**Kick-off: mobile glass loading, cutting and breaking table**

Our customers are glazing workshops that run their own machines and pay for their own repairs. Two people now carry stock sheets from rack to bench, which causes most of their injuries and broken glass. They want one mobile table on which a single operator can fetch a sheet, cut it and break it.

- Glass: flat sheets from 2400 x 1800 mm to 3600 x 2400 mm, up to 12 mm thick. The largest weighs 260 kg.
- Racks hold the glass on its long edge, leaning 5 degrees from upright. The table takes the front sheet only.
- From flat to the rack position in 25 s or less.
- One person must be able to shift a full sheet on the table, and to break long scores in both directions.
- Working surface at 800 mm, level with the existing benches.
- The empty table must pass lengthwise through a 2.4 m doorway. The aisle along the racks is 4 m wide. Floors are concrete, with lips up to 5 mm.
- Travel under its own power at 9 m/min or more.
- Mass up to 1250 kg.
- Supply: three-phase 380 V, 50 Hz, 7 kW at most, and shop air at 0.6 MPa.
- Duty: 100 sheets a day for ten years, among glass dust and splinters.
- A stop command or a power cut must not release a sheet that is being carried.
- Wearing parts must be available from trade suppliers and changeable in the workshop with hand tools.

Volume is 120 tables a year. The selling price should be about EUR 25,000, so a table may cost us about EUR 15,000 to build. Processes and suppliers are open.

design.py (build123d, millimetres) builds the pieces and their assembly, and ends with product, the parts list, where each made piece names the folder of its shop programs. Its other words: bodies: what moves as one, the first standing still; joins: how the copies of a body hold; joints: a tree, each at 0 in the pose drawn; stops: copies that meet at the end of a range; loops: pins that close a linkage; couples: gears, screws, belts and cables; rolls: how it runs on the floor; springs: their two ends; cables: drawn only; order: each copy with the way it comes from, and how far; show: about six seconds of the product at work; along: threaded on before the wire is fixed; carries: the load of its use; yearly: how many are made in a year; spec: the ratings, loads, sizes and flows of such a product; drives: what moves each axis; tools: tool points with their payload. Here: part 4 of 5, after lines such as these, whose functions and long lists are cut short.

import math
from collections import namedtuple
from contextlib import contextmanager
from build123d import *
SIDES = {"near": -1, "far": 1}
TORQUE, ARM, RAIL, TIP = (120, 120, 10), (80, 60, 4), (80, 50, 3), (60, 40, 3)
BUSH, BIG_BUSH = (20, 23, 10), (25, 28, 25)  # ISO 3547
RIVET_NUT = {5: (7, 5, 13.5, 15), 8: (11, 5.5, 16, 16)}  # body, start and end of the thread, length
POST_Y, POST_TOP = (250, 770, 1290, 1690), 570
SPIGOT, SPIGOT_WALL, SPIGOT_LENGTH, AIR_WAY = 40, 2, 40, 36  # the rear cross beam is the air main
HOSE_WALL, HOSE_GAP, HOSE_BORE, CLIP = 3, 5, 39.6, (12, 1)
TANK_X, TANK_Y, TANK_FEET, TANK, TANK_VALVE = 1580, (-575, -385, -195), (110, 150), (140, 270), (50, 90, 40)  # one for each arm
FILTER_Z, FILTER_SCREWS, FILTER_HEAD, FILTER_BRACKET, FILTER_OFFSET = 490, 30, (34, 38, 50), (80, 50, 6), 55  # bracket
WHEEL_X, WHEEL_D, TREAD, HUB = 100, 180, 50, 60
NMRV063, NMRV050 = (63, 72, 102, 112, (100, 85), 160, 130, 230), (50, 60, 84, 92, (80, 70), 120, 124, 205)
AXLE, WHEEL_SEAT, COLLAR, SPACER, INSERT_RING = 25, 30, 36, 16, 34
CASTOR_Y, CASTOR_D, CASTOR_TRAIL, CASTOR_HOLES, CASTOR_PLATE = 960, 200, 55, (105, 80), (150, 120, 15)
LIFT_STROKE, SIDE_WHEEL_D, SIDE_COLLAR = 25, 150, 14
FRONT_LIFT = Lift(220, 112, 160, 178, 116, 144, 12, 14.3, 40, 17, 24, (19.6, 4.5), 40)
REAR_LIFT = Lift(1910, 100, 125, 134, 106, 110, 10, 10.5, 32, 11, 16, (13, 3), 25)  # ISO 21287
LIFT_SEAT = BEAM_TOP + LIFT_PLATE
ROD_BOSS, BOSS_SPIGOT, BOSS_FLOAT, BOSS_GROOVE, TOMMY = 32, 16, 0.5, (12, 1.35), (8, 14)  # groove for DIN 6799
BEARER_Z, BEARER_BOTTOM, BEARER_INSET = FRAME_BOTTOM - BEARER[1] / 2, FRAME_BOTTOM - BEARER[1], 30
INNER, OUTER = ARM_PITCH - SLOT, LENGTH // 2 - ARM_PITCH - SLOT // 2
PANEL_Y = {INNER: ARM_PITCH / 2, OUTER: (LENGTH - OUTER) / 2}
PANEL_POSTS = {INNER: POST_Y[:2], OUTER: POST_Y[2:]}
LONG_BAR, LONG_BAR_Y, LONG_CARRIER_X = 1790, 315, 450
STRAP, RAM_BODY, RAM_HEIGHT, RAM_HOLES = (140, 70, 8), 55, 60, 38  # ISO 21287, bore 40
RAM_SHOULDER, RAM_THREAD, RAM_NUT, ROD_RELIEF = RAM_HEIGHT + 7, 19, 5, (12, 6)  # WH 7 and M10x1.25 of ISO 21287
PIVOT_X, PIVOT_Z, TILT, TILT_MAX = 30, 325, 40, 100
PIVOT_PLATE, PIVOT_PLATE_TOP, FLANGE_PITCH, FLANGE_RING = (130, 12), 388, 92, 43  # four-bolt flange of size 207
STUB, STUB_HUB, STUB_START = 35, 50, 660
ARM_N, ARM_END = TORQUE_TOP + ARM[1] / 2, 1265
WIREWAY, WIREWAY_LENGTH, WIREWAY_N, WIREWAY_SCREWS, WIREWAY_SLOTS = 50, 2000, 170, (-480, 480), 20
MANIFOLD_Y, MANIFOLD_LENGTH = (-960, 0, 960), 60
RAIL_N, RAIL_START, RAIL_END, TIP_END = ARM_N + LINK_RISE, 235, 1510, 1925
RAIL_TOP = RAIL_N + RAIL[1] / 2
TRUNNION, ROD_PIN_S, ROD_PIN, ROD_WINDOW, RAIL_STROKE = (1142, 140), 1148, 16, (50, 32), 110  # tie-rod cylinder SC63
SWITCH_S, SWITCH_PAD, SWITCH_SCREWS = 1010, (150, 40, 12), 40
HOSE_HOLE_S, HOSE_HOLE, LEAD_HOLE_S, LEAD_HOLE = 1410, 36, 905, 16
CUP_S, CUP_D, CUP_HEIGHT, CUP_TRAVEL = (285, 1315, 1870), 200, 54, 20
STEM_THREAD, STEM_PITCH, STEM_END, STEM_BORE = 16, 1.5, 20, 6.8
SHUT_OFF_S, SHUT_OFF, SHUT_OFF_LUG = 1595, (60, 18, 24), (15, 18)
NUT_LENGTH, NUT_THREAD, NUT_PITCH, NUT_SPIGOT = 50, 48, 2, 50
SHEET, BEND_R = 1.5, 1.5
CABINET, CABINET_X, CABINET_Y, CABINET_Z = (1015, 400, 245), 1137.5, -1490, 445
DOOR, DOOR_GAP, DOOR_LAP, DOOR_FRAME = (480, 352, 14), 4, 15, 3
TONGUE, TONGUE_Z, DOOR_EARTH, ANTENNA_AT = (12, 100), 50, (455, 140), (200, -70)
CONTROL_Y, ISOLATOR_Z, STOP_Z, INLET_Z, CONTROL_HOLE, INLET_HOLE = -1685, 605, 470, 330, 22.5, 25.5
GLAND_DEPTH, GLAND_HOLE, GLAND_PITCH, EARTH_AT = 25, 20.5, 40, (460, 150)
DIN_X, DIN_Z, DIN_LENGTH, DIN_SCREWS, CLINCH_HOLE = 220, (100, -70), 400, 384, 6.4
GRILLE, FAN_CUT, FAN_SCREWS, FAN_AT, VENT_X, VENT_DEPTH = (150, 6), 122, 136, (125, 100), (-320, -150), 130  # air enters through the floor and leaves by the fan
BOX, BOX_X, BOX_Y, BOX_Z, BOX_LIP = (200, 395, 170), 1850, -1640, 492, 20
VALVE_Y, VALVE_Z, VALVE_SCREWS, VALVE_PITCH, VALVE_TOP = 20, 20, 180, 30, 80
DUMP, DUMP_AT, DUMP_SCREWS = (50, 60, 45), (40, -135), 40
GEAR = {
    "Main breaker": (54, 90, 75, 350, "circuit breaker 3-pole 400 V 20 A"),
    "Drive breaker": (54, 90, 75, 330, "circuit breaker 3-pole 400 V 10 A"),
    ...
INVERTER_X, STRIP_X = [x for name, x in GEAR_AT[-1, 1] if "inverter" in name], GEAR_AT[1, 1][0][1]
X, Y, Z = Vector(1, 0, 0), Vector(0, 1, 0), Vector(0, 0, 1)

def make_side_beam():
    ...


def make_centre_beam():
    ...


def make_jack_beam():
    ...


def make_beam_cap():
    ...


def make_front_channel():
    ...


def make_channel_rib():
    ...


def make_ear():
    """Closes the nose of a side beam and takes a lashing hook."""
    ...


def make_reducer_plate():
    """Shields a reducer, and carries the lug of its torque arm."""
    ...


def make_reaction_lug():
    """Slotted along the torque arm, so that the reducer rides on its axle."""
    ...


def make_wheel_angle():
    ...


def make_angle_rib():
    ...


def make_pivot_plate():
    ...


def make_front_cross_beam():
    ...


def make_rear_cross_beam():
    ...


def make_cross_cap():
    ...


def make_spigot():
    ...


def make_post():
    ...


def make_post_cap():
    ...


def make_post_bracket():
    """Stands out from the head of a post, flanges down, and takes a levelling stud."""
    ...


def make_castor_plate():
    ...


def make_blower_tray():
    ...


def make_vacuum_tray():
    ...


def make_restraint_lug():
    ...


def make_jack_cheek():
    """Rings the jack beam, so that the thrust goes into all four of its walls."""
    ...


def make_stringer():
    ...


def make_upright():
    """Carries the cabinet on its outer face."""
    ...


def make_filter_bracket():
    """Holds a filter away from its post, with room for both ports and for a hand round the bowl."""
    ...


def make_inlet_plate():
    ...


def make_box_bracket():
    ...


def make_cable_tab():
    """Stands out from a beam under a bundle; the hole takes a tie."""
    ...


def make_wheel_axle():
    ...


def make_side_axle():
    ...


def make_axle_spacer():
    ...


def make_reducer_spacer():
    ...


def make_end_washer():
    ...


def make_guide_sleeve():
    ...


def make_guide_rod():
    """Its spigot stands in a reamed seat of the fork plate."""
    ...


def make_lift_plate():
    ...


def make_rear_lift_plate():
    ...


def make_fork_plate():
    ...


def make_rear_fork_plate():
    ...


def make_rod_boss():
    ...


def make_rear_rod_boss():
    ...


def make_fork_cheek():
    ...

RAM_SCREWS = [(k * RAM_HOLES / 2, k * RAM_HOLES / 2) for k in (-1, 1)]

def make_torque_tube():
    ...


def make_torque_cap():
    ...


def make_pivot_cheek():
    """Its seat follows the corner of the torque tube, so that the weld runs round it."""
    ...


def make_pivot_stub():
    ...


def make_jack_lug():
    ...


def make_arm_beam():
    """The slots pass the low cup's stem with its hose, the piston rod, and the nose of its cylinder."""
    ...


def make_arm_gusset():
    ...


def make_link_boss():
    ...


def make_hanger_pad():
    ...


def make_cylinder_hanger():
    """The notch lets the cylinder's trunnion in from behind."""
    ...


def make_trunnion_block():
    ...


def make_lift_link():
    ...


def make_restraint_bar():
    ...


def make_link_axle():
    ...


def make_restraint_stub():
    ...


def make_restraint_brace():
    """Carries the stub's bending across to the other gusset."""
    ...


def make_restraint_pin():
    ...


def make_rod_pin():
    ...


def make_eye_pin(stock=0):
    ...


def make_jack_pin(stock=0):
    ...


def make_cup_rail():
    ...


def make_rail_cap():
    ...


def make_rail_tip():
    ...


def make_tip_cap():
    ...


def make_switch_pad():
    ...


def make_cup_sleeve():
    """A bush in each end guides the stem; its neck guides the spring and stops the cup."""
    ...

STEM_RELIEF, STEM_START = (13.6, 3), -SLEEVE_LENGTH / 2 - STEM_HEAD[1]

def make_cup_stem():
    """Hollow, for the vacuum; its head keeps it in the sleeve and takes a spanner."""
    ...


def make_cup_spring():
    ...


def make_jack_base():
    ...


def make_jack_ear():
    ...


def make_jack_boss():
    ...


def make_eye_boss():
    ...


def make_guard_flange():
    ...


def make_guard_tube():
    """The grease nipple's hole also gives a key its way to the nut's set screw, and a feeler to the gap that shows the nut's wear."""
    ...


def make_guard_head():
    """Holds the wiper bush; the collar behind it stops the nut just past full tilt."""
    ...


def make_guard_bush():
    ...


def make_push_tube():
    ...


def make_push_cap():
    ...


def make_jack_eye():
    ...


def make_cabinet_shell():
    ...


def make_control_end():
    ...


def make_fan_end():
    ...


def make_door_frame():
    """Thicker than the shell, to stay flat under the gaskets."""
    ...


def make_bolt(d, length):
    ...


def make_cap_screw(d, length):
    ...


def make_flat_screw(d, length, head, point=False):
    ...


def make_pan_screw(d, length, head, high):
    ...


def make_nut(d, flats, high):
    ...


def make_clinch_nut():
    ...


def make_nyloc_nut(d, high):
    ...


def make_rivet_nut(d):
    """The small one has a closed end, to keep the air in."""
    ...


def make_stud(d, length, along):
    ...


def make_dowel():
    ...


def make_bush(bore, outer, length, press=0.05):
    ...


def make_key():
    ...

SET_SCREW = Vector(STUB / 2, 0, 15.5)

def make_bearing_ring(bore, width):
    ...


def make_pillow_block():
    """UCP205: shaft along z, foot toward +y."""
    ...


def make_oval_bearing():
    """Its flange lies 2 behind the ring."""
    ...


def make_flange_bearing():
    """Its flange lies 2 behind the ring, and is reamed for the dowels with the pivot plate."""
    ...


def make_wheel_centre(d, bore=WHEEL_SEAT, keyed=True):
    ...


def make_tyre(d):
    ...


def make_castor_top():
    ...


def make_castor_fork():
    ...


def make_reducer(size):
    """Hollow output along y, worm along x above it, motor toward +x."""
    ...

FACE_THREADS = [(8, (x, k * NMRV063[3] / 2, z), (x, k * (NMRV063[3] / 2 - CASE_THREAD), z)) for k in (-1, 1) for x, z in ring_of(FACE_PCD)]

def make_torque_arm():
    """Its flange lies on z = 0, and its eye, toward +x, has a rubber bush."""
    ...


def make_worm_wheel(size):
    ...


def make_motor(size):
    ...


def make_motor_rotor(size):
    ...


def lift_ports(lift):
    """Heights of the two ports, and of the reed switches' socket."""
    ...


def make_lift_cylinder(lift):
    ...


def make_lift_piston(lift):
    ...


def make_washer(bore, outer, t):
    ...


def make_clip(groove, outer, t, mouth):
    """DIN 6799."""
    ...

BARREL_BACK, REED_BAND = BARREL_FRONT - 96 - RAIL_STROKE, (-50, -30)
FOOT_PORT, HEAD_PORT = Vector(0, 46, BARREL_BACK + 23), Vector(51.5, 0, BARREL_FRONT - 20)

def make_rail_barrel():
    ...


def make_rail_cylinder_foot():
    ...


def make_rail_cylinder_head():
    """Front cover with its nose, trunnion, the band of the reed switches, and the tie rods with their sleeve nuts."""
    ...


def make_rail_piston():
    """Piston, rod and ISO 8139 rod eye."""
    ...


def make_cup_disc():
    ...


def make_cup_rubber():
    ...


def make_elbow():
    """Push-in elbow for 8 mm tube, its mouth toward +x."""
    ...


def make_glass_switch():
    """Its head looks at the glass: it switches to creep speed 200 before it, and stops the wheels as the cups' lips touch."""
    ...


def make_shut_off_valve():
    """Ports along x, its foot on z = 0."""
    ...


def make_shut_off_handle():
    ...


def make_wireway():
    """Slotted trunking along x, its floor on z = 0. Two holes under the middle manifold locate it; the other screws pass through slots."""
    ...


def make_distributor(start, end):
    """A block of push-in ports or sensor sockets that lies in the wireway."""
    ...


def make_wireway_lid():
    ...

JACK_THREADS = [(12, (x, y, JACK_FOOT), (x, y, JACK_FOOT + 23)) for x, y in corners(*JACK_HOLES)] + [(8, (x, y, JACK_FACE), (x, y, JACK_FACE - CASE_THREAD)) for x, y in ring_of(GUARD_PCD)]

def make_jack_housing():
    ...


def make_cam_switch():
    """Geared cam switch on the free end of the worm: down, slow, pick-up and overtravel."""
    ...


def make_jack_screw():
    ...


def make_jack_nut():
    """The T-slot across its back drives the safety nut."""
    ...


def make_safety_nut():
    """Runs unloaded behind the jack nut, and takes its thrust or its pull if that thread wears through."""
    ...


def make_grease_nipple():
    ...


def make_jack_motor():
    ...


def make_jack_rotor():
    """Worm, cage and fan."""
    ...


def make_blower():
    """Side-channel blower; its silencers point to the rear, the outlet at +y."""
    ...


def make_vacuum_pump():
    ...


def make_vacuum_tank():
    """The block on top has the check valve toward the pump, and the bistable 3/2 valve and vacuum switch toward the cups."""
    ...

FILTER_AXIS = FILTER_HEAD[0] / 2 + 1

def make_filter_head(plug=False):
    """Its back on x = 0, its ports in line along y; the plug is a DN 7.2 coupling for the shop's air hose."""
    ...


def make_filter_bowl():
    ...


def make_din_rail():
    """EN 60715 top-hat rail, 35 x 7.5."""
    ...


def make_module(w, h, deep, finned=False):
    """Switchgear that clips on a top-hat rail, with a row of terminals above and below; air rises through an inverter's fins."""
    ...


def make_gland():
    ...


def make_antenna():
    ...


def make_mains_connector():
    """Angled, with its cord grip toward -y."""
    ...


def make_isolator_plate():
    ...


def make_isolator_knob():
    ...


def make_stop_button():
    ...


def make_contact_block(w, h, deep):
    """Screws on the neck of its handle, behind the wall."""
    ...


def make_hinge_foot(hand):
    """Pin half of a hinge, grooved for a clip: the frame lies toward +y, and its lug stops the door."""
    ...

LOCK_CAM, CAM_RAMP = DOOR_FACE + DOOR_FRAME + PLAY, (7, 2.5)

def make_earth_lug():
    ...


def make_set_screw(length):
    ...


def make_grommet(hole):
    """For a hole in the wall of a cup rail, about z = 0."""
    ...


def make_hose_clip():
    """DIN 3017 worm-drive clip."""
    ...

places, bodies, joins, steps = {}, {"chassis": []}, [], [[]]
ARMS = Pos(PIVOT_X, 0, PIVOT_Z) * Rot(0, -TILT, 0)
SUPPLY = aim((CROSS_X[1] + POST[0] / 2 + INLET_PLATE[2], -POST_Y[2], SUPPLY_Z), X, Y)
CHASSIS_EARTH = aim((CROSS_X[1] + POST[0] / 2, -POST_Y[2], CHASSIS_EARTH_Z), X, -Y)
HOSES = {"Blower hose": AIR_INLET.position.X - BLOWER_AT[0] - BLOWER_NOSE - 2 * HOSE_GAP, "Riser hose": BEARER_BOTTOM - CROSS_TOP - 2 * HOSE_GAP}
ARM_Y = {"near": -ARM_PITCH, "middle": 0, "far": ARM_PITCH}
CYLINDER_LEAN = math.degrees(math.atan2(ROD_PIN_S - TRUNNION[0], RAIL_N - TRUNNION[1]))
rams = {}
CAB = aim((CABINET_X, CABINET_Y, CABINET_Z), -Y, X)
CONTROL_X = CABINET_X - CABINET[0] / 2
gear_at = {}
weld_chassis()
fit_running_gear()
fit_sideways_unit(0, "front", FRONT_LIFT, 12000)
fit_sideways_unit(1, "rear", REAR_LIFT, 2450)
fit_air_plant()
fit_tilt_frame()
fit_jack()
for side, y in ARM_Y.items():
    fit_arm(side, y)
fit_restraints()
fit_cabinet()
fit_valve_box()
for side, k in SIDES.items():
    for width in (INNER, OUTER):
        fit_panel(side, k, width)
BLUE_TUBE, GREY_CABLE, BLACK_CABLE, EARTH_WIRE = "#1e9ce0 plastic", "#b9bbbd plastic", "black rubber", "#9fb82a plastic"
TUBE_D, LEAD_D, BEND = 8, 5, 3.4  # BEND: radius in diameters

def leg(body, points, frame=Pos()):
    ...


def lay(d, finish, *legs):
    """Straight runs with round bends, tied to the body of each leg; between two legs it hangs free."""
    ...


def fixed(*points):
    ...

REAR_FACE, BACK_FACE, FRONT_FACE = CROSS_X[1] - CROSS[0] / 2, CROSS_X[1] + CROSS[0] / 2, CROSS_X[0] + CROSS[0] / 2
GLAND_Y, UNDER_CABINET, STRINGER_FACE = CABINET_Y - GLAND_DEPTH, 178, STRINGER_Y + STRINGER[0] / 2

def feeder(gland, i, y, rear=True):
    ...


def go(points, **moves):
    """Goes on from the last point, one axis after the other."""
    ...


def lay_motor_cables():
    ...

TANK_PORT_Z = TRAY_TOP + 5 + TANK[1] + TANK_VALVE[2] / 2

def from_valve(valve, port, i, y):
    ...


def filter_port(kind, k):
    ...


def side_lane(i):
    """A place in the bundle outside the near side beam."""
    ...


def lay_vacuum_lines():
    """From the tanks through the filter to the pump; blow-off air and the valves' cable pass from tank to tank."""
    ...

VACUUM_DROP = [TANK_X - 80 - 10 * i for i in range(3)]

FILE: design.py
def lay_air_lines():
    (x, y, z), dump = filter_port("Regulator", -1), (BOX_X + 22, BOX_Y + DUMP_AT[0], BOX_Z + DUMP_AT[1])
    out = [(x, y, z), (x, y - 45, z), (x - 70, y - 45, z - 50), (x - 70, STRINGER_FACE + 75, z - 90)]
    lay(10, BLUE_TUBE, fixed(*go(out, z=250, x=dump[0], y=dump[1], z2=dump[2] - DUMP[1] / 2)))
    lay(10, BLUE_TUBE, fixed(*go([(*dump[:2], dump[2] + DUMP[1] / 2)], z=BOX_Z + VALVE_Z - 105)))
    lay(4, GREY_CABLE, fixed(*go([(BOX_X + DUMP[2] + 20, dump[1] - 15, dump[2])], y=BOX_Y + VALVE_Y - 35, z=BOX_Z + VALVE_Z - 105, x=BOX_X + SHEET + 35)))
    for j, (port, d, finish, front_lane, rear_lane) in enumerate(((-1, TUBE_D, BLUE_TUBE, 3, 1), (1, TUBE_D, BLUE_TUBE, 4, 2), (0, LEAD_D, GREY_CABLE, 5, 9))):
        (y, level), z = side_lane(6 + j), LIFT_SEAT + lift_ports(FRONT_LIFT)[j]
        down = from_valve(1, port, front_lane, y - 70)
        way = [(down[-1][0], y, level), (385 - 10 * port, y, level), (385 - 10 * port, y, z + 20), (385 - 10 * port, -170, z)]
        lay(d, finish, fixed(*down, *go(way, x=FRONT_LIFT.x, y=-FRONT_LIFT.body / 2 - 16)))
        way = [(REAR_LIFT.x, -170, LIFT_SEAT + lift_ports(REAR_LIFT)[j])]
        lay(d, finish, fixed(*from_valve(2, port, rear_lane, -170), *go(way, y=-REAR_LIFT.body / 2 - 16)))
    main = from_valve(3, -1, 0, POST_Y[2] - 85)
    lay(TUBE_D, BLUE_TUBE, fixed(*main))
    port = lambda spot, k: (spot * Pos(0, k * (RAM_BODY / 2 + 12), 12)).position
    for name, spots in rams.items():
        if name != "long bar":
            k = SIDES[name.split()[0]]
            inner, outer = spots[::k]
            first, y = port(inner, k), k * (PANEL_POSTS[INNER if "inner" in name else OUTER][0] - 85)
            rise = go([(main[-1][0], y, main[-1][2])], z=BEARER_BOTTOM - 14, x=REAR_FACE - 60)
            lay(TUBE_D, BLUE_TUBE, fixed(*rise, (first.X + 60, first.Y - k * 29, first.Z - 62), (first.X, first.Y - k * 29, first.Z - 62), first - Y * (k * 29), first))
            lay(TUBE_D, BLUE_TUBE, fixed(port(inner, -k), port(outer, k)))
    a, b, c, d = rams["long bar"]
    tee = from_valve(4, -1, 6, port(d, 1).Y)
    lay(TUBE_D, BLUE_TUBE, fixed(*go(tee, z=port(d, 1).Z), port(d, -1)))
    lay(TUBE_D, BLUE_TUBE, fixed(port(c, -1), port(d, 1)))
    for spot, sag in ((a, ((405, 460), (480, 352), (680, 305))), (b, ((560, 560), (540, 440), (700, 345)))):
        end, y = port(spot, 1), -LONG_BAR_Y - PANEL_Y[INNER] - 50
        lay(TUBE_D, BLUE_TUBE, fixed(end, end - X * 40, (end.X - 40, y, 640), *((x, y, z) for x, z in sag), (1050, y, 400), (REAR_FACE - 50, y, 380), (tee[-1][0], tee[-1][1], 380)))


# Places in the wireway: s and n
WAYS = {"near vacuum": (72, 156), "middle vacuum": (72, 168), "far vacuum": (72, 180), "signals": (61, 168), "rails up": (87, 160), "rails down": (87, 176)}


def lay_hinge_loop():
    """Six lines run outside the near side beam, round the tilt axis and along the wireway."""
    for i, (name, (s, n)) in enumerate(WAYS.items()):
        (y, z), du, dv = side_lane(i), s - 76, n - 168
        if "vacuum" in name:
            start = go([(TANK_X - TANK_VALVE[0] / 2, TANK_Y[i], TANK_PORT_Z)], x=VACUUM_DROP[i], z=400, y=y - 30)
            start += [(start[-1][0], y, z)]
        elif "rails" in name:
            start = from_valve(0, 2 * i - 9, i + 3, y - 70)
            start += [(start[-1][0], y, z)]
        else:
            start = go(feeder(10, 3, y - 70, False), x=FRONT_FACE + 90)
            start += [(start[-1][0], y, z)]
        loop = [(270, y, z), (130 + dv, -915 + du, 160 + dv), (55 + dv, -1030 + du, 200), (PIVOT_X + 12 + dv, -1040 + du, PIVOT_Z - 30)]
        duct = [(s - 45, -1045 - dv, n - 85), (s, -1040 - dv, n), (s, MANIFOLD_Y[0] - MANIFOLD_LENGTH / 2, n)]
        finish = GREY_CABLE if name == "signals" else BLUE_TUBE
        lay(TUBE_D, finish, fixed(*start, *loop), leg("tilt", duct, ARMS))
        for a, b in zip(MANIFOLD_Y, MANIFOLD_Y[1 : i + 1]):
            lay(TUBE_D, finish, leg("tilt", [(s, a + MANIFOLD_LENGTH / 2, n), (s, b - MANIFOLD_LENGTH / 2, n)], ARMS))


def lay_arm_lines(side, y, manifold_y):
    """From the wireway to three cups, the glass switch, the cylinder and its reed switches."""
    arm, rail, barrel = ARMS * Pos(0, y, 0), f"{side} rail", f"{side} cylinder"
    cylinder = arm * Pos(TRUNNION[0], 0, TRUNNION[1]) * Rot(0, CYLINDER_LEAN, 0)
    high, mouth = RAIL_N + 16, RAIL_N + STEM_START - 12

    shift = manifold_y - y

    def branch(way, slot):
        """Out of the manifold, through a slot of the wireway."""
        return [(max(WAYS[way][0], 62.5), slot + shift, n) for n in (WIREWAY_N + 16, 214)]

    def to_rail(way, slot, across):
        return leg("tilt", branch(way, slot) + [(46, slot + shift / 2, 252), (64, across, 298), (100, across, 308)], arm)

    def to_beam(way, slot, across):
        out = branch(way, slot)
        return (out + [(58, across, ARM_N + 18)] if shift else [out[0], (out[0][0], slot, ARM_N + 18)]) + [(200, across, ARM_N + 18)]

    low = [(205, 0, 292), (218, 0, mouth), (CUP_S[0] - 18, 0, mouth)]
    lay(TUBE_D, BLUE_TUBE, to_rail(f"{side} vacuum", 0, 0), leg(f"{side} low cup", low, arm))
    inside = [(RAIL_START - 15, -23, high), (CUP_S[1] + 25, -23, high)]
    port, half = RAIL_N - (TIP[1] + SHUT_OFF[2]) / 2, SHUT_OFF[0] / 2
    under = [(HOSE_HOLE_S - 35, -4.5, high), (HOSE_HOLE_S + 15, -4.5, RAIL_N - 36), (RAIL_END + 20, 0, port), (SHUT_OFF_S - half, 0, port)]
    lay(TUBE_D, BLUE_TUBE, to_rail(f"{side} vacuum", -20, -23), leg(rail, inside + under, arm))
    down = [inside[-1], (HOSE_HOLE_S - 25, 4.5, high), (HOSE_HOLE_S + 1, 4.5, RAIL_N), (HOSE_HOLE_S + 1, 4.5, RAIL_N - 25)]
    lay(TUBE_D, BLUE_TUBE, leg(rail, down, arm), leg(f"{side} mid cup", [(HOSE_HOLE_S - 30, 2, mouth - 4), (CUP_S[1] + 18, 0, mouth)], arm))
    onward = [(SHUT_OFF_S + half, 0, port), (SHUT_OFF_S + 45, 0, port), (SHUT_OFF_S + 90, 0, RAIL_N - 25), (CUP_S[2] - 140, 0, RAIL_N - 25)]
    lay(TUBE_D, BLUE_TUBE, leg(rail, onward, arm), leg(f"{side} top cup", [(CUP_S[2] - 45, 0, mouth), (CUP_S[2] - 18, 0, mouth)], arm))
    switch = RAIL_TOP + SWITCH_PAD[2] + 15
    lead = [(RAIL_START - 15, 30, high), (LEAD_HOLE_S - 120, 30, high), (LEAD_HOLE_S - 50, 0, RAIL_N), (LEAD_HOLE_S - 8, 0, RAIL_N), (LEAD_HOLE_S + 8, 0, switch), (SWITCH_S - 49, 0, switch)]
    lay(LEAD_D, GREY_CABLE, to_rail("signals", 0, 30), leg(rail, lead, arm))
    for way, slot, out, end in (
        ("rails down", -20, [(ARM_END + 32, -20, ARM_N + 18), (ARM_END + 32, -18, 218)], [HEAD_PORT + X * 25, HEAD_PORT]),
        ("rails up", 20, [(ARM_END + 38, 20, ARM_N + 18), (ARM_END + 38, 20, 140)], [FOOT_PORT + (105, -8, 62), FOOT_PORT + Z * 55, FOOT_PORT]),
    ):
        lay(TUBE_D, BLUE_TUBE, leg("tilt", to_beam(way, slot, slot) + out, arm), leg(barrel, end, cylinder))
    out = [(ARM_END + 22, 29, ARM_N + 18), (ARM_END + 22, 29, 160)]
    lay(LEAD_D, GREY_CABLE, leg("tilt", to_beam("signals", 20, 29) + out, arm), leg(barrel, [(x, 15, sum(REED_BAND) / 2) for x in (65, 38)], cylinder))


def lay_cabinet_wires():
    def terminal(copy, shift):
        """On the face of a device that looks toward the gap between the rows."""
        (x, y), h = gear_at[copy], GEAR[copy.split("-")[0]][1]
        return x + shift, y - math.copysign(h / 2, y)

    travel = [f"Travel inverter-{i}" for i in (1, 2, 3)]
    starters, strip = ["Motor starter-1", "Pump starter-1"], "Terminal strip-1"
    power = {
        "Main breaker-1": ["Drive contactor-1", *starters, "Control breaker-2"],
        "Drive contactor-1": ["Drive breaker-1", "Drive breaker-2", "Control breaker-1"],
        "Drive breaker-1": ["Tilt inverter-1"],
        "Drive breaker-2": travel,
        "Control breaker-1": ["Brake relay-1"],
        "Control breaker-2": ["Power supply-1"],
        strip: [*starters, "Brake relay-1"],
    }
    control = {
        "Buffer module-1": ["Power supply-1", "PLC-1", "Radio receiver-1", "Safety relay-1", strip],
        "PLC-1": ["PLC extension-1", "Tilt inverter-1", *travel, *starters, "Brake relay-1", "Radio receiver-1", strip],
        "PLC extension-1": [strip],
        "Safety relay-1": ["Radio receiver-1", "Drive contactor-1", "PLC-1", "PLC extension-1", strip],
    }
    wires = [(d, finish, a, b) for d, finish, table in ((6, BLACK_CABLE, power), (4, "#2848b0 plastic", control)) for a, others in table.items() for b in others]
    for i, (d, finish, a, b) in enumerate(wires):
        depth, level = 9 + 7 * (i % 4), 16 + 6 * (i // 4 % 3)
        apart = math.copysign(10, gear_at[b][0] - gear_at[a][0])
        (xa, ya), (xb, yb) = terminal(a, -apart), terminal(b, apart)
        lay(d, finish, leg("chassis", [(xa, ya, depth), (xa, level, depth), (xb, level, depth), (xb, yb, depth)], CAB))
    inside, (x, y) = CONTROL_X + SHEET, gear_at["Main breaker-1"]
    lay(9, BLACK_CABLE, fixed(*go([(CONTROL_X + 10, CONTROL_Y, INLET_Z + 3)], x=inside + 58, z=ISOLATOR_Z - 28)))
    lay(7, BLACK_CABLE, fixed(*go([(inside + 35, CONTROL_Y + 28, ISOLATOR_Z + 17)], y=GLAND_Y, x=CABINET_X + x, z=CABINET_Z + y + GEAR["Main breaker"][1] / 2)))
    x, y = terminal("Safety relay-1", 0)
    lay(4, "#2848b0 plastic", fixed(*go([(inside + 30, CONTROL_Y + 16, STOP_Z)], y=CABINET_Y - 45, x=CABINET_X + x, z=CABINET_Z + y)))
    lug = (EARTH_AT[0], EARTH_AT[1] - 20, SHEET + 3)
    x, y = terminal(strip, 100)
    lay(4, EARTH_WIRE, leg("chassis", [(x, y, 25), (x, y + 30, 25), (lug[0], y + 30, lug[2] + 2), lug], CAB))
    inlet = (10 - CABINET[0] / 2, INLET_Z - CABINET_Z - 7, CABINET_Y - CONTROL_Y)
    lay(4, EARTH_WIRE, leg("chassis", go([inlet], x=-450, y=-170, z=120, x2=lug[0], z2=lug[2] + 0.5, y2=lug[1]), CAB))
    for end, k in (("front", -1), ("rear", 1)):
        (u, v), back = DOOR_EARTH, CABINET[2] + DOOR[2] - 3
        x, y = STRIP_X + k * GLAND_PITCH, DIN_Z[1] - GEAR["Terminal strip"][1] / 2
        strap = leg(f"{end} door", [(k * u, v - 20, back), (k * u, v - 40, back)], CAB)
        lay(4, EARTH_WIRE, strap, leg("chassis", go([(k * (u - 35), -125, 225)], y=-150, z=68, x=x, z2=35, y2=y), CAB))
    lug, inlet = (CHASSIS_EARTH * Pos(0, -20, 3)).position, (SUPPLY * Pos(0, -40, 16)).position
    lay(6, EARTH_WIRE, fixed(lug, lug + Z * 5), fixed(inlet - Z * 5, inlet))
    x, y = gear_at["Radio receiver-1"][0], ANTENNA_AT[1]
    lay(3, BLACK_CABLE, leg("chassis", go([(CABINET[0] / 2 - 10, y, ANTENNA_AT[0])], x=x, z=SHEET + GEAR["Radio receiver"][2]), CAB))
    x, y = terminal(strip, 135)
    lay(4, "#2848b0 plastic", leg("chassis", go([(x, y, 28)], y=5, x=440, z=FAN_AT[0] - 52, y2=FAN_AT[1] - 52, x2=CABINET[0] / 2 - 38), CAB))


# Mains: 3 x 380 V, 50 Hz, 7 kW, 14 A, from the 32 A inlet by 5 x 4 mm2 to the isolator and the 20 A breaker.
# Earth: a stud each on the chassis (6 mm2 from the inlet), the cabinet and both doors; the fourth core of each motor cable.
# Drives, 380 V behind the drive contactor:
#   tilt motor 2.2 kW, 5 A: drive breaker 1, tilt inverter, 4 x 1.5 mm2; its brake, 0.3 A, closed without power: control breaker 1, brake relay, 3 x 0.75 mm2
#   wheel motors 2 x 0.55 kW, 1.6 A each: drive breaker 2, travel inverters 1 and 2, 4 x 1 mm2
#   sideways motors 2 x 0.37 kW, 1.1 A each: drive breaker 2, travel inverter 3, 6 x 1 mm2, two cores for each motor's thermal switch
# Air plant, 380 V ahead of the contactor, so that the cups keep their vacuum at a stop:
#   blower 2.2 kW, 5 A: motor starter, 4 x 1.5 mm2; vacuum pump 0.75 kW, 2 A: pump starter, 4 x 1 mm2
# Control: 24 V, 5 A, through control breaker 2, the power supply and the buffer module, which keeps PLC and alarm going without mains.
# It feeds PLC, radio receiver, safety relay and fan, and by multicore cables from the terminal strip all coils (0.1 A each) and sensors.
#   31 of 32 outputs: nine coils of the valve terminal, six of the tanks, two starters, brake relay, alarm, and forward, back and slow for four inverters
#   33 of 40 inputs: two points of each glass switch and six reed switches (signals, in the wireway), four reed switches of the lifts (by the valve terminal),
#   four cams of the jack, three vacuum switches, pressure switch, safety relay, two starters, four inverters, thermal switches, mains failure
#   the radio's commands come over RS-485
# Stop button or lost radio link: the safety relay drops the drive contactor, the dump valve and the 24 V of the valve terminal's coils.
# Every move is hold-to-run on the radio handset; the handset and the trailing cable and hose are left out
# Travel and tilt lock each other out, which keeps the supply under 7 kW.
# The lifts come down only with the arms under the slow cam, at 25 degrees, and the arms pass it only with both lifts up.
# While an arm holds vacuum, the arms swing under the pick-up cam only with all three rails out, the rails come in only above it, and the bars stay down.
# Air: shop air at 0.6 MPa through the regulator and the dump valve to the valve terminal, whose valves spring back without current:
#   rails: 5/3, vented in the middle, so that the pilot check valves hold each cylinder where it is
#   front lift, and rear lift at 0.2 MPa: 5/3, closed in the middle
#   cross bars and long bar, which drop, and the air that blows the cups free: 5/2
# Vacuum: -85 kPa, through the filter to three circuits. Each arm has its own check valve, tank, valve and gauge, and is left off if the sheet misses it.
#   Under -75 kPa the alarm sounds and flashes and the arms only go down.
#   Without mains it sounds and flashes too, but the arms can't move until the jack has its brake release and crank.
#   At that level two arms bear a full sheet 2.4 times in shear, and about twice if an outer one is lost. Narrow sheets weigh 87 kg an arm at the most.
# Tubes branch at push-in tees, and bundles are tied to their tabs and beams; tees and ties are left out
lay_cabinet_wires()
lay_motor_cables()
lay_vacuum_lines()
lay_air_lines()
lay_hinge_loop()
for (side, y), manifold_y in zip(ARM_Y.items(), MANIFOLD_Y):
    lay_arm_lines(side, y, manifold_y)

S235, S355, DC01, C45 = "mild steel S235", "structural steel S355", "steel DC01", "steel C45"
BLUE, GREY, ZINC = "#0868b4 paint", "#7b7c7d paint", "zinc steel"
SILVER, BLACK, RED, WHITE = "#c3c6ca paint", "#26272a paint", "#cf2a1b plastic", "#e6e8ea plastic"

MADE = {
    (S235, GREY): [
        "Centre beam", "Side beam", "Beam cap", "Front channel", "Channel rib", "Ear", "Reducer plate", "Reaction lug", "Wheel angle", "Angle rib",
        "Pivot plate", "Front cross beam", "Rear cross beam", "Cross cap", "Post", "Post cap", "Post bracket", "Castor plate", "Blower tray", "Vacuum tray",
        "Restraint lug", "Stringer", "Upright", "Filter bracket", "Box bracket", "Inlet plate", "Guide sleeve", "Lift plate", "Rear lift plate", "Spigot",
        "Cable tab", "Jack base", "Jack ear", "Jack boss", "Guard flange", "Guard tube", "Guard head",
    ],
    (S235, BLUE): [
        "Side tube", "Inner end tube", "Outer end tube", "Inner mid tube", "Outer mid tube", "Front air tube", "Rear air tube",
        "Inner front bearer", "Inner rear bearer", "Outer front bearer", "Outer rear bearer", "Bearer cap", "Ram strap", "Fork plate", "Rear fork plate", "Fork cheek",
        "Torque cap", "Link boss", "Hanger pad", "Cylinder hanger", "Trunnion block", "Lift link", "Restraint bar", "Rail cap", "Tip cap", "Switch pad", "Cup sleeve",
    ],
    (S355, GREY): ["Jack beam", "Jack cheek"],
    (S355, BLUE): ["Torque tube", "Pivot cheek", "Pivot stub", "Jack lug", "Arm beam", "Arm gusset", "Restraint stub", "Restraint brace", "Cup rail", "Rail tip"],
    (S355, ZINC): ["Push tube", "Push cap", "Jack eye", "Eye boss"],
    (S235, ZINC): ["End washer", "Axle spacer", "Reducer spacer", "Bar carrier"],
    (C45, ZINC): ["Link axle", "Restraint pin", "Rod pin", "Rod boss", "Rear rod boss"],
    (C45, "blackened steel"): ["Wheel axle", "Side axle", "Eye pin", "Jack pin"],
    (C45, "chrome"): ["Guide rod"],
    ("stainless steel 303", "stainless steel"): ["Cup stem"],
    ("spring steel", "#c8341c paint"): ["Cup spring"],
    ("acetal (POM)", "black plastic"): ["Guard bush"],
    (DC01, GREY): ["Cabinet shell", "Control end", "Fan end", "Door frame", "Box shell", "Box side", "Box lid"],
    (DC01, BLUE): ["Plain door", "Lock door", "Door tongue"],
    ("plywood", BLUE): ["Outer board", "Inner board", "Slotted board"],
    ("felt", "#45423f felt"): ["Outer felt", "Inner felt", "Slotted felt"],
    ("beech", "#1c84cc paint"): ["Outer bar", "Inner bar"],
    ("beech", "#5a524a paint"): ["Long bar"],
}  # fmt: skip


def thread(male, d, pitch, start, end):
    return {"male": male, "d": d, "pitch": pitch, "from": list(start), "to": list(end)}


COARSE = {5: 0.8, 6: 1, 8: 1.25, 10: 1.5, 12: 1.75, 16: 2, 24: 3}


def taps(rows):
    return [thread(False, d, COARSE[d], start, end) for d, start, end in rows]


def bought(name, finish, grams, threads=None, material="steel"):
    return {"bought": name, "finish": finish, "material": material, "grams": grams, **({"threads": threads} if threads else {})}


def rivet_thread(d):
    _, start, end, _ = RIVET_NUT[d]
    return taps([(d, (0, 0, -start), (0, 0, -end))])


def back_threads(pitch):
    return taps((6, (0, k * pitch / 2, 0), (0, k * pitch / 2, 18)) for k in (-1, 1))


def gearmotor(kind, name, size, grams):
    parts = zip(("reducer", "worm wheel", "motor", "rotor"), (SILVER, "steel", SILVER, "steel"), grams, ("aluminium", "steel", "aluminium", "steel"))
    return {f"{kind} {part}": bought(name, finish, g, taps(FACE_THREADS) if (size, part) == (NMRV063, "reducer") else None, metal) for part, finish, g, metal in parts}


def lift_cylinder(cylinder, piston, lift, grams):
    name = f"compact air cylinder {lift.bore} x {LIFT_STROKE}, female rod M{lift.thread}, with two reed switches 24 V"
    socket = taps([(lift.thread, (0, 0, -lift.shoulder), (0, 0, lift.depth - lift.shoulder))])
    return {cylinder: bought(name, "aluminium", grams[0], material="aluminium"), piston: bought(name, "chrome", grams[1], socket)}


def wheel(kind, name, grams):
    return {f"{kind} centre": bought(name, "#56626a paint", grams, material="cast iron"), f"{kind} tyre": bought(name, "#c8301e rubber", grams // 7, material="polyurethane")}


CASTOR = "swivel castor 200, 700 kg, with ball race and roller bearing"
SCREW_JACK = "worm screw jack 50 kN, gearbox 7:1, lead screw Tr40x7 with two-way safety nut, brake motor 400 V 2.2 kW, cam switch"
RAIL_CYLINDER = "tie-rod air cylinder SC 63 x 110, rod extended by 12, with trunnion, rod eye, reed switches, flow controls and two pilot check valves"
FLANGE_UNIT, RAM = "four-bolt flange unit with spherical roller bearing, bore 35, pitch 92, static rating 85 kN", "compact air cylinder ISO 21287 40 x 15, spring return"
CUP, DUCT, LOCK = "vacuum cup 200 NBR on aluminium disc with filter", "slotted wiring duct 50 x 50 with lid", "quarter-turn cam lock"
REGULATOR, VACUUM_FILTER, HANDLE = "air filter regulator G3/8 with coupling plug and pressure switch 24 V", "vacuum filter G3/8 with water trap", "isolator handle, red on yellow"

OVAL, BALL_VALVE = "two-bolt flange bearing, bore 25, for M10 at a pitch of 99", "push-in ball valve for 8 mm tube"
STOP = "emergency stop 22 mm, lit, two break contacts 24 V"
BOWL = (28, 1, (-FILTER_AXIS, 0, -FILTER_HEAD[2] / 2), (-FILTER_AXIS, 0, 5.5 - FILTER_HEAD[2] / 2))

BOUGHT = {
    **{f"Bolt M{d}x{length}": {"bought": f"ISO4017 M{d}x{length}"} for d, length in ((8, 16), (8, 20), (8, 25), (10, 20), (10, 25), (10, 40), (12, 40), (12, 45))},
    **{f"Cap screw M{d}x{length}": {"bought": f"ISO4762 M{d}x{length}"} for d, length in ((5, 30), (5, 40), (5, 45), (6, 16), (10, 110), (12, 110))},
    "Cap screw M8x20": {"bought": "ISO4762 M8x20", "finish": "blackened steel"},
    **{f"Set screw M6x{length}": {"bought": f"ISO4026 M6x{length}"} for length in (6, 8)},
    **{f"Nyloc nut M{d}": {"bought": f"ISO7040 M{d}"} for d in (8, 10, 12)},
    "Rivet nut M5": bought("rivet nut M5, small head, closed end", ZINC, 2, rivet_thread(5)),
    "Rivet nut M8": bought("rivet nut M8, small head", ZINC, 6, rivet_thread(8)),
    "Flat screw M5x30": {"bought": "ISO10642 M5x30", "finish": "blackened steel"},
    "Flat screw M8x30": {"bought": "ISO10642 M8x30"},
    "Flat screw M10x25": {"bought": "ISO10642 M10x25"},
    "Washer M10": {"bought": "ISO7089 M10"},
    "Ram nut": {"bought": "ISO4035 M10x1.25"},
    "Dowel": {"bought": "ISO2338 10x24"},
    "Boss clip": {"bought": "DIN6799 12"},
    "Rivet": {"bought": "RIVET 3x2.5"},
    "Button screw M5x10": {"bought": "ISO7380 M5x10"},
    "Button screw M5x8": {"bought": "ISO7380 M5x8"},
    "Earth stud": {"bought": "STUD M5x16"},
    "Earth nut": {"bought": "ISO4032 M5"},
    "Earth lug": bought("ring lug M5 with toothed lock washer", "tin", 3, material="copper"),
    "Wood screw": {"bought": "WOOD 4x20"},
    "Tapping screw": {"bought": "TAPPING 4.2x13"},
    "Nut M16": {"bought": "ISO4032 M16"},
    "Washer M16": {"bought": "ISO7089 M16"},
    "Clinch nut": {"bought": "CLINCH M5"},
    "Stud": {"bought": "ROD M16x70"},
    "Hinge clip": {"bought": "DIN6799 4"},
    "Weld stud": bought("weld stud ISO 13918 M5x10", "copper", 2, [thread(True, 5, 0.8, (0, 0, 0), (0, 0, 10))]),
    "Grease nipple": bought("grease nipple DIN 71412 A M8x1", ZINC, 5, [thread(True, 8, 1, (0, 0, 0), (0, 0, -5.5))]),
    "Key": bought("parallel key DIN 6885 A 8x7x40", "steel", 17),
    "Bush": bought("PTFE-lined dry-running bush ISO 3547 20x23x10", "bronze", 9, material="bronze"),
    "Guide bush": bought("PTFE-lined dry-running bush ISO 3547 25x28x25", "bronze", 27, material="bronze"),
    "Large bush": bought("wrapped bronze bush with grease pockets ISO 3547 25x28x25", "bronze", 27, material="bronze"),
    "Air insert": bought("nylon tube 8 x 4 x 21", "black plastic", 1, material="PA6"),
    "Pillow block": bought("pillow block bearing UCP205", "#5d665c paint", 600, material="cast iron"),
    "Pillow ring": bought("pillow block bearing UCP205", "steel", 200),
    "Oval bearing": bought(OVAL, "#27409a paint", 450, material="cast iron"),
    "Oval ring": bought(OVAL, "steel", 200),
    "Flange bearing": bought(FLANGE_UNIT, "#5c2a24 paint", 1300, material="cast iron"),
    "Flange ring": bought(FLANGE_UNIT, "steel", 450, taps([(6, SET_SCREW + X * 6.3, SET_SCREW)])),
    **wheel("Wheel", "polyurethane drive wheel 180 x 50, bore 30 with keyway", 3900),
    **wheel("Side", "polyurethane drive wheel 150 x 50, bore 30 with keyway", 2900),
    **wheel("Castor", CASTOR, 4200),
    "Castor top": bought(CASTOR, ZINC, 1000),
    "Castor fork": bought(CASTOR, ZINC, 2300),
    **gearmotor("Wheel", "worm gearmotor, reducer NMRV063 60:1, motor 400 V 0.55 kW", NMRV063, (4200, 2000, 5600, 2400)),
    **gearmotor("Side", "worm gearmotor, reducer NMRV050 60:1, motor 400 V 0.37 kW with thermal switch", NMRV050, (2300, 1200, 4500, 1900)),
    "Torque arm": bought("torque arm for NMRV063, with rubber bush", ZINC, 550),
    **lift_cylinder("Lift cylinder", "Lift piston", FRONT_LIFT, (6200, 2800)),
    **lift_cylinder("Rear lift cylinder", "Rear lift piston", REAR_LIFT, (3400, 1400)),
    "Ram": bought(RAM, "aluminium", 330, taps((6, (x, y, 0), (x, y, 12)) for x, y in RAM_SCREWS), "aluminium"),
    "Ram piston": bought(RAM, "chrome", 110, [thread(True, 10, 1.25, (0, 0, RAM_SHOULDER), (0, 0, RAM_SHOULDER + RAM_THREAD))]),
    "Rail cylinder head": bought(RAIL_CYLINDER, "#4b4642 paint", 1400, material="aluminium"),
    "Rail barrel": bought(RAIL_CYLINDER, "#dcdad6 paint", 550, material="aluminium"),
    "Rail cylinder foot": bought(RAIL_CYLINDER, "#38332f paint", 400, material="aluminium"),
    "Rail piston": bought(RAIL_CYLINDER, "chrome", 850),
    "Cup disc": bought(CUP, "aluminium", 800, [thread(False, STEM_THREAD, STEM_PITCH, (0, 0, 0), (0, 0, STEM_END + 2))], "aluminium"),
    "Cup rubber": bought(CUP, "black rubber", 380, material="rubber NBR"),
    "Elbow": bought("push-in elbow M8 for 8 mm tube", "black plastic", 15, [thread(True, 8, 1.25, (0, 0, 0), (0, 0, 7))], "brass"),
    "Glass switch": bought("ultrasonic proximity switch 24 V, 20 to 250 mm, two switch points", "#cfd9b8 plastic", 130, material="PA6"),
    "Shut-off valve": bought(BALL_VALVE, "black plastic", 30, material="PA6"),
    "Shut-off handle": bought(BALL_VALVE, "#1838a0 plastic", 6, material="PA6"),
    "Wireway": bought(DUCT, WHITE, 700, material="PVC"),
    "Wireway lid": bought(DUCT, WHITE, 330, material="PVC"),
    "Manifold": bought("push-in manifold, five circuits, 8 mm tube", "aluminium", 150, material="aluminium"),
    "Sensor junction": bought("sensor terminal block 24 V, 4-way", "black plastic", 30, material="PA6"),
    "Hose grommet": bought("grommet for a hole of 36", "black rubber", 3, material="rubber"),
    "Lead grommet": bought("grommet for a hole of 16", "black rubber", 1, material="rubber"),
    "Edge trim": bought("edge trim for sheet of 1.5, 475 long", "black rubber", 7, material="rubber"),
    "Filter fan": bought("filter fan 120, 24 V 5 W, 105 m3/h", "#c9cbc8 plastic", 450, material="ABS V0"),
    "Outlet filter": bought("outlet filter 120", "#c9cbc8 plastic", 150, material="ABS V0"),
    "Jack housing": bought(SCREW_JACK, "#4d5a4a paint", 17000, taps(JACK_THREADS), "cast iron"),
    "Jack motor": bought(SCREW_JACK, "#4d5a4a paint", 23000, material="cast iron"),
    "Cam switch": bought(SCREW_JACK, "#d8b020 plastic", 600, material="PA6"),
    "Jack rotor": bought(SCREW_JACK, "steel", 11000),
    "Jack screw": bought(SCREW_JACK, "steel", 8200),
    "Jack nut": bought(SCREW_JACK, "bronze", 1200, [thread(True, NUT_THREAD, NUT_PITCH, (0, 0, 0), (0, 0, NUT_SPIGOT))], "bronze"),
    "Safety nut": bought(SCREW_JACK, "bronze", 600, material="bronze"),
    "Blower": bought("side-channel blower 400 V 2.2 kW", "#55585c paint", 30000, material="aluminium"),
    "Vacuum pump": bought("dry vane vacuum pump 400 V 0.75 kW", "#3a3c40 paint", 21000, material="cast iron"),
    "Vacuum tank": bought("vacuum tank 3.5 l with check valve, bistable solenoid valve 24 V and vacuum switch", BLACK, 4300),
    "Vacuum gauge": bought("vacuum gauge 50, -1 to 0 bar, with panel clip", "chrome", 90, material="brass"),
    "Vacuum alarm": bought("flashing buzzer 22 mm, 24 V 0.5 W", RED, 25, [thread(True, 22, 1, (0, 0, 0), (0, 0, -14))], "PC"),
    "Alarm nut": bought("lock nut M22x1", "black plastic", 3, [thread(False, 22, 1, (0, 0, 0), (0, 0, 6))], "PA6"),
    "Regulator head": bought(REGULATOR, BLACK, 300, [thread(False, *BOWL)], "aluminium"),
    "Regulator bowl": bought(REGULATOR, "#ee7424 plastic", 90, [thread(True, *BOWL)], "PC"),
    "Vacuum filter head": bought(VACUUM_FILTER, BLACK, 220, [thread(False, *BOWL)], "aluminium"),
    "Vacuum filter bowl": bought(VACUUM_FILTER, "#ee7424 plastic", 90, [thread(True, *BOWL)], "PC"),
    "Valve terminal": bought("valve terminal, three 5/3 and three 5/2 spring-return solenoid valves 24 V, a regulator and sensor sockets", "aluminium", 2400, back_threads(VALVE_SCREWS), "aluminium"),
    "Dump valve": bought("safety exhaust and soft-start solenoid valve G3/8, 24 V, with silencer", "aluminium", 450, back_threads(DUMP_SCREWS), "aluminium"),
    "Door gasket": bought("hollow door gasket 9 x 16, self-adhesive, 1600 long", "black rubber", 90, material="rubber EPDM"),
    "Rating plate": bought("blank rating plate 95 x 52", "brass", 42, material="brass"),
    "DIN rail": bought("top-hat rail EN 60715 35 x 7.5", ZINC, 130),
    **{name: bought(f"{rating}, with rail clip", "#c9cbc8 plastic", grams, material="aluminium" if "inverter" in name else "PC V0") for name, (*_, grams, rating) in GEAR.items()},
    "Gland": bought("cable gland M20x1.5", WHITE, 12, [thread(True, 20, 1.5, (0, 0, 0), (0, 0, -10))], "PA6"),
    "Gland nut": bought("gland nut M20x1.5", WHITE, 3, [thread(False, 20, 1.5, (0, 0, 0), (0, 0, 6))], "PA6"),
    "Antenna": bought("puck antenna 433 MHz, M20x1.5", "black plastic", 50, [thread(True, 20, 1.5, (0, 0, 0), (0, 0, -10))], "PA6"),
    "Mains connector": bought("angled mains connector 5-pole 400 V 25 A, M25x1.5, with cord grip", WHITE, 70, [thread(True, 25, 1.5, (0, 0, 0), (0, 0, -10))], "PA6"),
    "Inlet nut": bought("gland nut M25x1.5", WHITE, 4, [thread(False, 25, 1.5, (0, 0, 0), (0, 0, 6))], "PA6"),
    "Isolator plate": bought(HANDLE, "#f2cf1c plastic", 45, [thread(True, 22, 1, (0, 0, 0), (0, 0, -14))], "PC"),
    "Isolator knob": bought(HANDLE, RED, 35, material="PC"),
    "Isolator switch": bought("isolator switch 3-pole 400 V 25 A", "black plastic", 180, [thread(False, 22, 1, (0, 0, 0), (0, 0, 14))], "PC V0"),
    "Stop button": bought(STOP, "#f0461e plastic", 30, [thread(True, 22, 1, (0, 0, 0), (0, 0, -14))], "PC"),
    "Stop contacts": bought(STOP, "black plastic", 40, [thread(False, 22, 1, (0, 0, 0), (0, 0, 14))], "PC V0"),
    "Left hinge foot": bought("weld-on hinge, left pin half with stop", GREY, 25),
    "Right hinge foot": bought("weld-on hinge, right pin half with stop", GREY, 25),
    "Hinge leaf": bought("weld-on hinge, socket half", BLUE, 14),
    "Lock body": bought(LOCK, "chrome", 35, [thread(True, 19, 1, (0, 0, 0), (0, 0, -12))], "zinc"),
    "Lock barrel": bought(LOCK, "chrome", 20, taps([(5, (0, 0, -LOCK_CAM - 2.8), (0, 0, 11 - LOCK_CAM))]), "zinc"),
    "Lock cam": bought("ramped cam 40 for a quarter-turn lock", ZINC, 20),
    "Supply inlet": bought("mains inlet plug IEC 60309 3P+N+E 400 V 32 A, with cord grip", RED, 380, material="PA6"),
    "Riser hose": bought("rubber air hose 40 x 3, 264 long", "black rubber", 130, material="rubber EPDM"),
    "Blower hose": bought("rubber air hose 40 x 3, 140 long", "black rubber", 70, material="rubber EPDM"),
    "Hose clip": bought("hose clip DIN 3017 32-50", "stainless steel", 25),
    "Lock nut": bought("lock nut M19x1", ZINC, 6, [thread(False, 19, 1, (0, 0, 0), (0, 0, 4))]),
}


def slug(name):
    return name.lower().replace(" ", "_")


def copies(name, shape):
    return [spot * shape for spot in places[name]]


if __name__ == "__main__":
    assembly = Compound(children=[
        *copies("Centre beam", make_centre_beam()),  # Centre beam
        *copies("Front channel", make_front_channel()),  # Front channel

        *copies("Jack beam", make_jack_beam()),  # Jack beam
        *copies("Side beam", make_side_beam()),  # Side beam
        *copies("Vacuum tray", make_vacuum_tray()),  # Vacuum tray
        *copies("Blower tray", make_blower_tray()),  # Blower tray
        *copies("Beam cap", make_beam_cap()),  # Beam cap
        *copies("Guide sleeve", make_guide_sleeve()),  # Guide sleeve
        *copies("Lift plate", make_lift_plate()),  # Lift plate
        *copies("Rear lift plate", make_rear_lift_plate()),  # Rear lift plate
        *copies("Jack cheek", make_jack_cheek()),  # Jack cheek
        *copies("Front cross beam", make_front_cross_beam()),  # Front cross beam
        *copies("Rear cross beam", make_rear_cross_beam()),  # Rear cross beam
        *copies("Ear", make_ear()),  # Ear
        *copies("Channel rib", make_channel_rib()),  # Channel rib
        *copies("Reducer plate", make_reducer_plate()),  # Reducer plate
        *copies("Reaction lug", make_reaction_lug()),  # Reaction lug
        *copies("Wheel angle", make_wheel_angle()),  # Wheel angle
        *copies("Angle rib", make_angle_rib()),  # Angle rib
        *copies("Pivot plate", make_pivot_plate()),  # Pivot plate
        *copies("Castor plate", make_castor_plate()),  # Castor plate
        *copies("Restraint lug", make_restraint_lug()),  # Restraint lug
        *copies("Spigot", make_spigot()),  # Spigot
        *copies("Cross cap", make_cross_cap()),  # Cross cap
        *copies("Post", make_post()),  # Post
        *copies("Post cap", make_post_cap()),  # Post cap
        *copies("Post bracket", make_post_bracket()),  # Post bracket
        *copies("Filter bracket", make_filter_bracket()),  # Filter bracket
        *copies("Inlet plate", make_inlet_plate()),  # Inlet plate
        *copies("Box bracket", make_box_bracket()),  # Box bracket
        *copies("Stringer", make_stringer()),  # Stringer
        *copies("Upright", make_upright()),  # Upright
        *copies("Cable tab", make_cable_tab()),  # Cable tab
        *copies("Weld stud", make_stud(5, 10, Z)),  # Weld stud
        *copies("Earth lug", make_earth_lug()),  # Earth lug
        *copies("Earth nut", make_nut(5, 8, 4.7)),  # Earth nut
        *copies("Wheel axle", make_wheel_axle()),  # Wheel axle
        *copies("Key", make_key()),  # Key
        *copies("Wheel centre", make_wheel_centre(WHEEL_D)),  # Wheel centre
        *copies("Wheel tyre", make_tyre(WHEEL_D)),  # Wheel tyre
        *copies("Axle spacer", make_axle_spacer()),  # Axle spacer
        *copies("Reducer spacer", make_reducer_spacer()),  # Reducer spacer
        *copies("Wheel reducer", make_reducer(NMRV063)),  # Wheel reducer
        *copies("Wheel worm wheel", make_worm_wheel(NMRV063)),  # Wheel worm wheel
        *copies("Wheel motor", make_motor(NMRV063)),  # Wheel motor
        *copies("Wheel rotor", make_motor_rotor(NMRV063)),  # Wheel rotor
        *copies("Torque arm", make_torque_arm()),  # Torque arm
        *copies("Bolt M8x16", make_bolt(8, 16)),  # Bolt M8x16
        *copies("End washer", make_end_washer()),  # End washer
        *copies("Bolt M8x20", make_bolt(8, 20)),  # Bolt M8x20
        *copies("Pillow block", make_pillow_block()),  # Pillow block
        *copies("Pillow ring", make_bearing_ring(AXLE, INSERT_RING)),  # Pillow ring
        *copies("Bolt M10x25", make_bolt(10, 25)),  # Bolt M10x25
        *copies("Bolt M10x40", make_bolt(10, 40)),  # Bolt M10x40
        *copies("Washer M10", make_washer(10.5, 20, 2)),  # Washer M10
        *copies("Nyloc nut M10", make_nyloc_nut(10, 11.4)),  # Nyloc nut M10
        *copies("Castor top", make_castor_top()),  # Castor top
        *copies("Castor fork", make_castor_fork()),  # Castor fork
        *copies("Castor centre", make_wheel_centre(CASTOR_D, 20, keyed=False)),  # Castor centre
        *copies("Castor tyre", make_tyre(CASTOR_D)),  # Castor tyre
        *copies("Bolt M10x20", make_bolt(10, 20)),  # Bolt M10x20
        *copies("Large bush", make_bush(*BIG_BUSH)),  # Large bush
        *copies("Guide bush", make_bush(*BIG_BUSH)),  # Guide bush
        *copies("Fork plate", make_fork_plate()),  # Fork plate
        *copies("Rear fork plate", make_rear_fork_plate()),  # Rear fork plate
        *copies("Fork cheek", make_fork_cheek()),  # Fork cheek
        *copies("Rod boss", make_rod_boss()),  # Rod boss
        *copies("Rear rod boss", make_rear_rod_boss()),  # Rear rod boss
        *copies("Boss clip", make_clip(BOSS_GROOVE[0], 23, 1.3, 10.4)),  # Boss clip
        *copies("Guide rod", make_guide_rod()),  # Guide rod
        *copies("Flat screw M10x25", make_flat_screw(10, 25, 22.4)),  # Flat screw M10x25
        *copies("Flat screw M8x30", make_flat_screw(8, 30, 17.92)),  # Flat screw M8x30
        *copies("Side axle", make_side_axle()),  # Side axle
        *copies("Side centre", make_wheel_centre(SIDE_WHEEL_D)),  # Side centre
        *copies("Side tyre", make_tyre(SIDE_WHEEL_D)),  # Side tyre
        *copies("Side reducer", make_reducer(NMRV050)),  # Side reducer
        *copies("Side worm wheel", make_worm_wheel(NMRV050)),  # Side worm wheel
        *copies("Side motor", make_motor(NMRV050)),  # Side motor
        *copies("Side rotor", make_motor_rotor(NMRV050)),  # Side rotor
        *copies("Oval bearing", make_oval_bearing()),  # Oval bearing
        *copies("Oval ring", make_bearing_ring(AXLE, INSERT_RING)),  # Oval ring
        *copies("Lift cylinder", make_lift_cylinder(FRONT_LIFT)),  # Lift cylinder
        *copies("Lift piston", make_lift_piston(FRONT_LIFT)),  # Lift piston
        *copies("Cap screw M12x110", make_cap_screw(12, 110)),  # Cap screw M12x110
        *copies("Rear lift cylinder", make_lift_cylinder(REAR_LIFT)),  # Rear lift cylinder
        *copies("Rear lift piston", make_lift_piston(REAR_LIFT)),  # Rear lift piston
        *copies("Cap screw M10x110", make_cap_screw(10, 110)),  # Cap screw M10x110
        *copies("Blower hose", make_bush(HOSE_BORE, SPIGOT + 2 * HOSE_WALL, HOSES["Blower hose"], 0)),  # Blower hose
        *copies("Hose clip", make_hose_clip()),  # Hose clip
        *copies("Riser hose", make_bush(HOSE_BORE, SPIGOT + 2 * HOSE_WALL, HOSES["Riser hose"], 0)),  # Riser hose
        *copies("Blower", make_blower()),  # Blower
        *copies("Bolt M8x25", make_bolt(8, 25)),  # Bolt M8x25
        *copies("Nyloc nut M8", make_nyloc_nut(8, 9.2)),  # Nyloc nut M8
        *copies("Vacuum pump", make_vacuum_pump()),  # Vacuum pump
        *copies("Vacuum tank", make_vacuum_tank()),  # Vacuum tank
        *copies("Rivet nut M5", make_rivet_nut(5)),  # Rivet nut M5
        *copies("Regulator head", make_filter_head(plug=True)),  # Regulator head
        *copies("Regulator bowl", make_filter_bowl()),  # Regulator bowl
        *copies("Cap screw M5x45", make_cap_screw(5, 45)),  # Cap screw M5x45
        *copies("Vacuum filter head", make_filter_head()),  # Vacuum filter head
        *copies("Vacuum filter bowl", make_filter_bowl()),  # Vacuum filter bowl
        *copies("Torque tube", make_torque_tube()),  # Torque tube
        *copies("Jack lug", make_jack_lug()),  # Jack lug
        *copies("Torque cap", make_torque_cap()),  # Torque cap
        *copies("Pivot cheek", make_pivot_cheek()),  # Pivot cheek
        *copies("Pivot stub", make_pivot_stub()),  # Pivot stub
        *copies("Arm beam", make_arm_beam()),  # Arm beam
        *copies("Link boss", make_link_boss()),  # Link boss
        *copies("Arm gusset", make_arm_gusset()),  # Arm gusset
        *copies("Hanger pad", make_hanger_pad()),  # Hanger pad
        *copies("Restraint stub", make_restraint_stub()),  # Restraint stub
        *copies("Restraint brace", make_restraint_brace()),  # Restraint brace
        *copies("Bush", make_bush(*BUSH)),  # Bush
        *copies("Wireway", make_wireway()),  # Wireway
        *copies("Button screw M5x10", make_pan_screw(5, 10, 9.5, 2.75)),  # Button screw M5x10
        *copies("Manifold", make_distributor(2, 34)),  # Manifold
        *copies("Sensor junction", make_distributor(34, 46)),  # Sensor junction
        *copies("Wireway lid", make_wireway_lid()),  # Wireway lid
        *copies("Flange bearing", make_flange_bearing()),  # Flange bearing
        *copies("Flange ring", make_bearing_ring(STUB, FLANGE_RING)),  # Flange ring
        *copies("Set screw M6x6", make_set_screw(6)),  # Set screw M6x6
        *copies("Bolt M12x45", make_bolt(12, 45)),  # Bolt M12x45
        *copies("Nyloc nut M12", make_nyloc_nut(12, 14.4)),  # Nyloc nut M12
        *copies("Dowel", make_dowel()),  # Dowel
        *copies("Jack base", make_jack_base()),  # Jack base
        *copies("Jack ear", make_jack_ear()),  # Jack ear
        *copies("Jack boss", make_jack_boss()),  # Jack boss
        *copies("Jack housing", make_jack_housing()),  # Jack housing
        *copies("Jack motor", make_jack_motor()),  # Jack motor
        *copies("Cam switch", make_cam_switch()),  # Cam switch
        *copies("Jack rotor", make_jack_rotor()),  # Jack rotor
        *copies("Jack screw", make_jack_screw()),  # Jack screw
        *copies("Jack nut", make_jack_nut()),  # Jack nut
        *copies("Safety nut", make_safety_nut()),  # Safety nut
        *copies("Bolt M12x40", make_bolt(12, 40)),  # Bolt M12x40
        *copies("Guard flange", make_guard_flange()),  # Guard flange
        *copies("Guard tube", make_guard_tube()),  # Guard tube
        *copies("Guard head", make_guard_head()),  # Guard head
        *copies("Push tube", make_push_tube()),  # Push tube
        *copies("Push cap", make_push_cap()),  # Push cap
        *copies("Jack eye", make_jack_eye()),  # Jack eye
        *copies("Eye boss", make_eye_boss()),  # Eye boss
        *copies("Guard bush", make_guard_bush()),  # Guard bush
        *copies("Button screw M5x8", make_pan_screw(5, 8, 9.5, 2.75)),  # Button screw M5x8
        *copies("Set screw M6x8", make_set_screw(8)),  # Set screw M6x8
        *copies("Grease nipple", make_grease_nipple()),  # Grease nipple
        *copies("Jack pin", make_jack_pin()),  # Jack pin
        *copies("Eye pin", make_eye_pin()),  # Eye pin
        *copies("Rail cylinder head", make_rail_cylinder_head()),  # Rail cylinder head
        *copies("Rail barrel", make_rail_barrel()),  # Rail barrel
        *copies("Rail cylinder foot", make_rail_cylinder_foot()),  # Rail cylinder foot
        *copies("Rail piston", make_rail_piston()),  # Rail piston
        *copies("Cylinder hanger", make_cylinder_hanger()),  # Cylinder hanger
        *copies("Trunnion block", make_trunnion_block()),  # Trunnion block
        *copies("Cap screw M8x20", make_cap_screw(8, 20)),  # Cap screw M8x20
        *copies("Cup rail", make_cup_rail()),  # Cup rail
        *copies("Rail cap", make_rail_cap()),  # Rail cap
        *copies("Rail tip", make_rail_tip()),  # Rail tip
        *copies("Tip cap", make_tip_cap()),  # Tip cap
        *copies("Switch pad", make_switch_pad()),  # Switch pad
        *copies("Cup sleeve", make_cup_sleeve()),  # Cup sleeve
        *copies("Hose grommet", make_grommet(HOSE_HOLE)),  # Hose grommet
        *copies("Lead grommet", make_grommet(LEAD_HOLE)),  # Lead grommet
        *copies("Glass switch", make_glass_switch()),  # Glass switch
        *copies("Cap screw M5x40", make_cap_screw(5, 40)),  # Cap screw M5x40
        *copies("Shut-off valve", make_shut_off_valve()),  # Shut-off valve
        *copies("Shut-off handle", make_shut_off_handle()),  # Shut-off handle
        *copies("Cap screw M5x30", make_cap_screw(5, 30)),  # Cap screw M5x30
        *copies("Cup stem", make_cup_stem()),  # Cup stem
        *copies("Cup spring", make_cup_spring()),  # Cup spring
        *copies("Cup disc", make_cup_disc()),  # Cup disc
        *copies("Cup rubber", make_cup_rubber()),  # Cup rubber
        *copies("Elbow", make_elbow()),  # Elbow
        *copies("Rod pin", make_rod_pin()),  # Rod pin
        *copies("Link axle", make_link_axle()),  # Link axle
        *copies("Lift link", make_lift_link()),  # Lift link
        *copies("Restraint bar", make_restraint_bar()),  # Restraint bar
        *copies("Restraint pin", make_restraint_pin()),  # Restraint pin
        *copies("Rivet nut M8", make_rivet_nut(8)),  # Rivet nut M8
        *copies("Cabinet shell", make_cabinet_shell()),  # Cabinet shell
        *copies("Clinch nut", make_clinch_nut()),  # Clinch nut
        *copies("Earth stud", make_stud(5, 16, Z)),  # Earth stud
        *copies("Control end", make_control_end()),  # Control end
        *copies("Fan end", make_fan_end()),  # Fan end
        *copies("Door frame", make_door_frame()),  # Door frame
        *copies("Left hinge foot", make_hinge_foot(-1)),  # Left hinge foot
        *copies("Right hinge foot", make_hinge_foot(1)),  # Right hinge foot
        *copies("Isolator plate", make_isolator_plate()),  # Isolator plate
        *copies("Isolator knob", make_isolator_knob()),  # Isolator knob
        *copies("Isolator switch", make_contact_block(56, 56, 66)),  # Isolator switch
        *copies("Stop button", make_stop_button()),  # Stop button
        *copies("Stop contacts", make_contact_block(32, 42, 48)),  # Stop contacts
        *copies("Mains connector", make_mains_connector()),  # Mains connector
        *copies("Inlet nut", make_nut(25, 31, 6)),  # Inlet nut
        *copies("Gland", make_gland()),  # Gland
        *copies("Gland nut", make_nut(20, 25, 6)),  # Gland nut
        *copies("Antenna", make_antenna()),  # Antenna
        *copies("DIN rail", make_din_rail()),  # DIN rail
        *copies("Main breaker", make_module(*GEAR["Main breaker"][:3])),  # Main breaker
        *copies("Drive contactor", make_module(*GEAR["Drive contactor"][:3])),  # Drive contactor
        *copies("Drive breaker", make_module(*GEAR["Drive breaker"][:3])),  # Drive breaker
        *copies("Control breaker", make_module(*GEAR["Control breaker"][:3])),  # Control breaker
        *copies("Safety relay", make_module(*GEAR["Safety relay"][:3])),  # Safety relay
        *copies("Motor starter", make_module(*GEAR["Motor starter"][:3])),  # Motor starter
        *copies("Pump starter", make_module(*GEAR["Pump starter"][:3])),  # Pump starter
        *copies("Brake relay", make_module(*GEAR["Brake relay"][:3])),  # Brake relay
        *copies("End clamp", make_module(*GEAR["End clamp"][:3])),  # End clamp
        *copies("Tilt inverter", make_module(*GEAR["Tilt inverter"][:3], finned=True)),  # Tilt inverter
        *copies("Travel inverter", make_module(*GEAR["Travel inverter"][:3], finned=True)),  # Travel inverter
        *copies("Power supply", make_module(*GEAR["Power supply"][:3])),  # Power supply
        *copies("Buffer module", make_module(*GEAR["Buffer module"][:3])),  # Buffer module
        *copies("PLC", make_module(*GEAR["PLC"][:3])),  # PLC
        *copies("PLC extension", make_module(*GEAR["PLC extension"][:3])),  # PLC extension
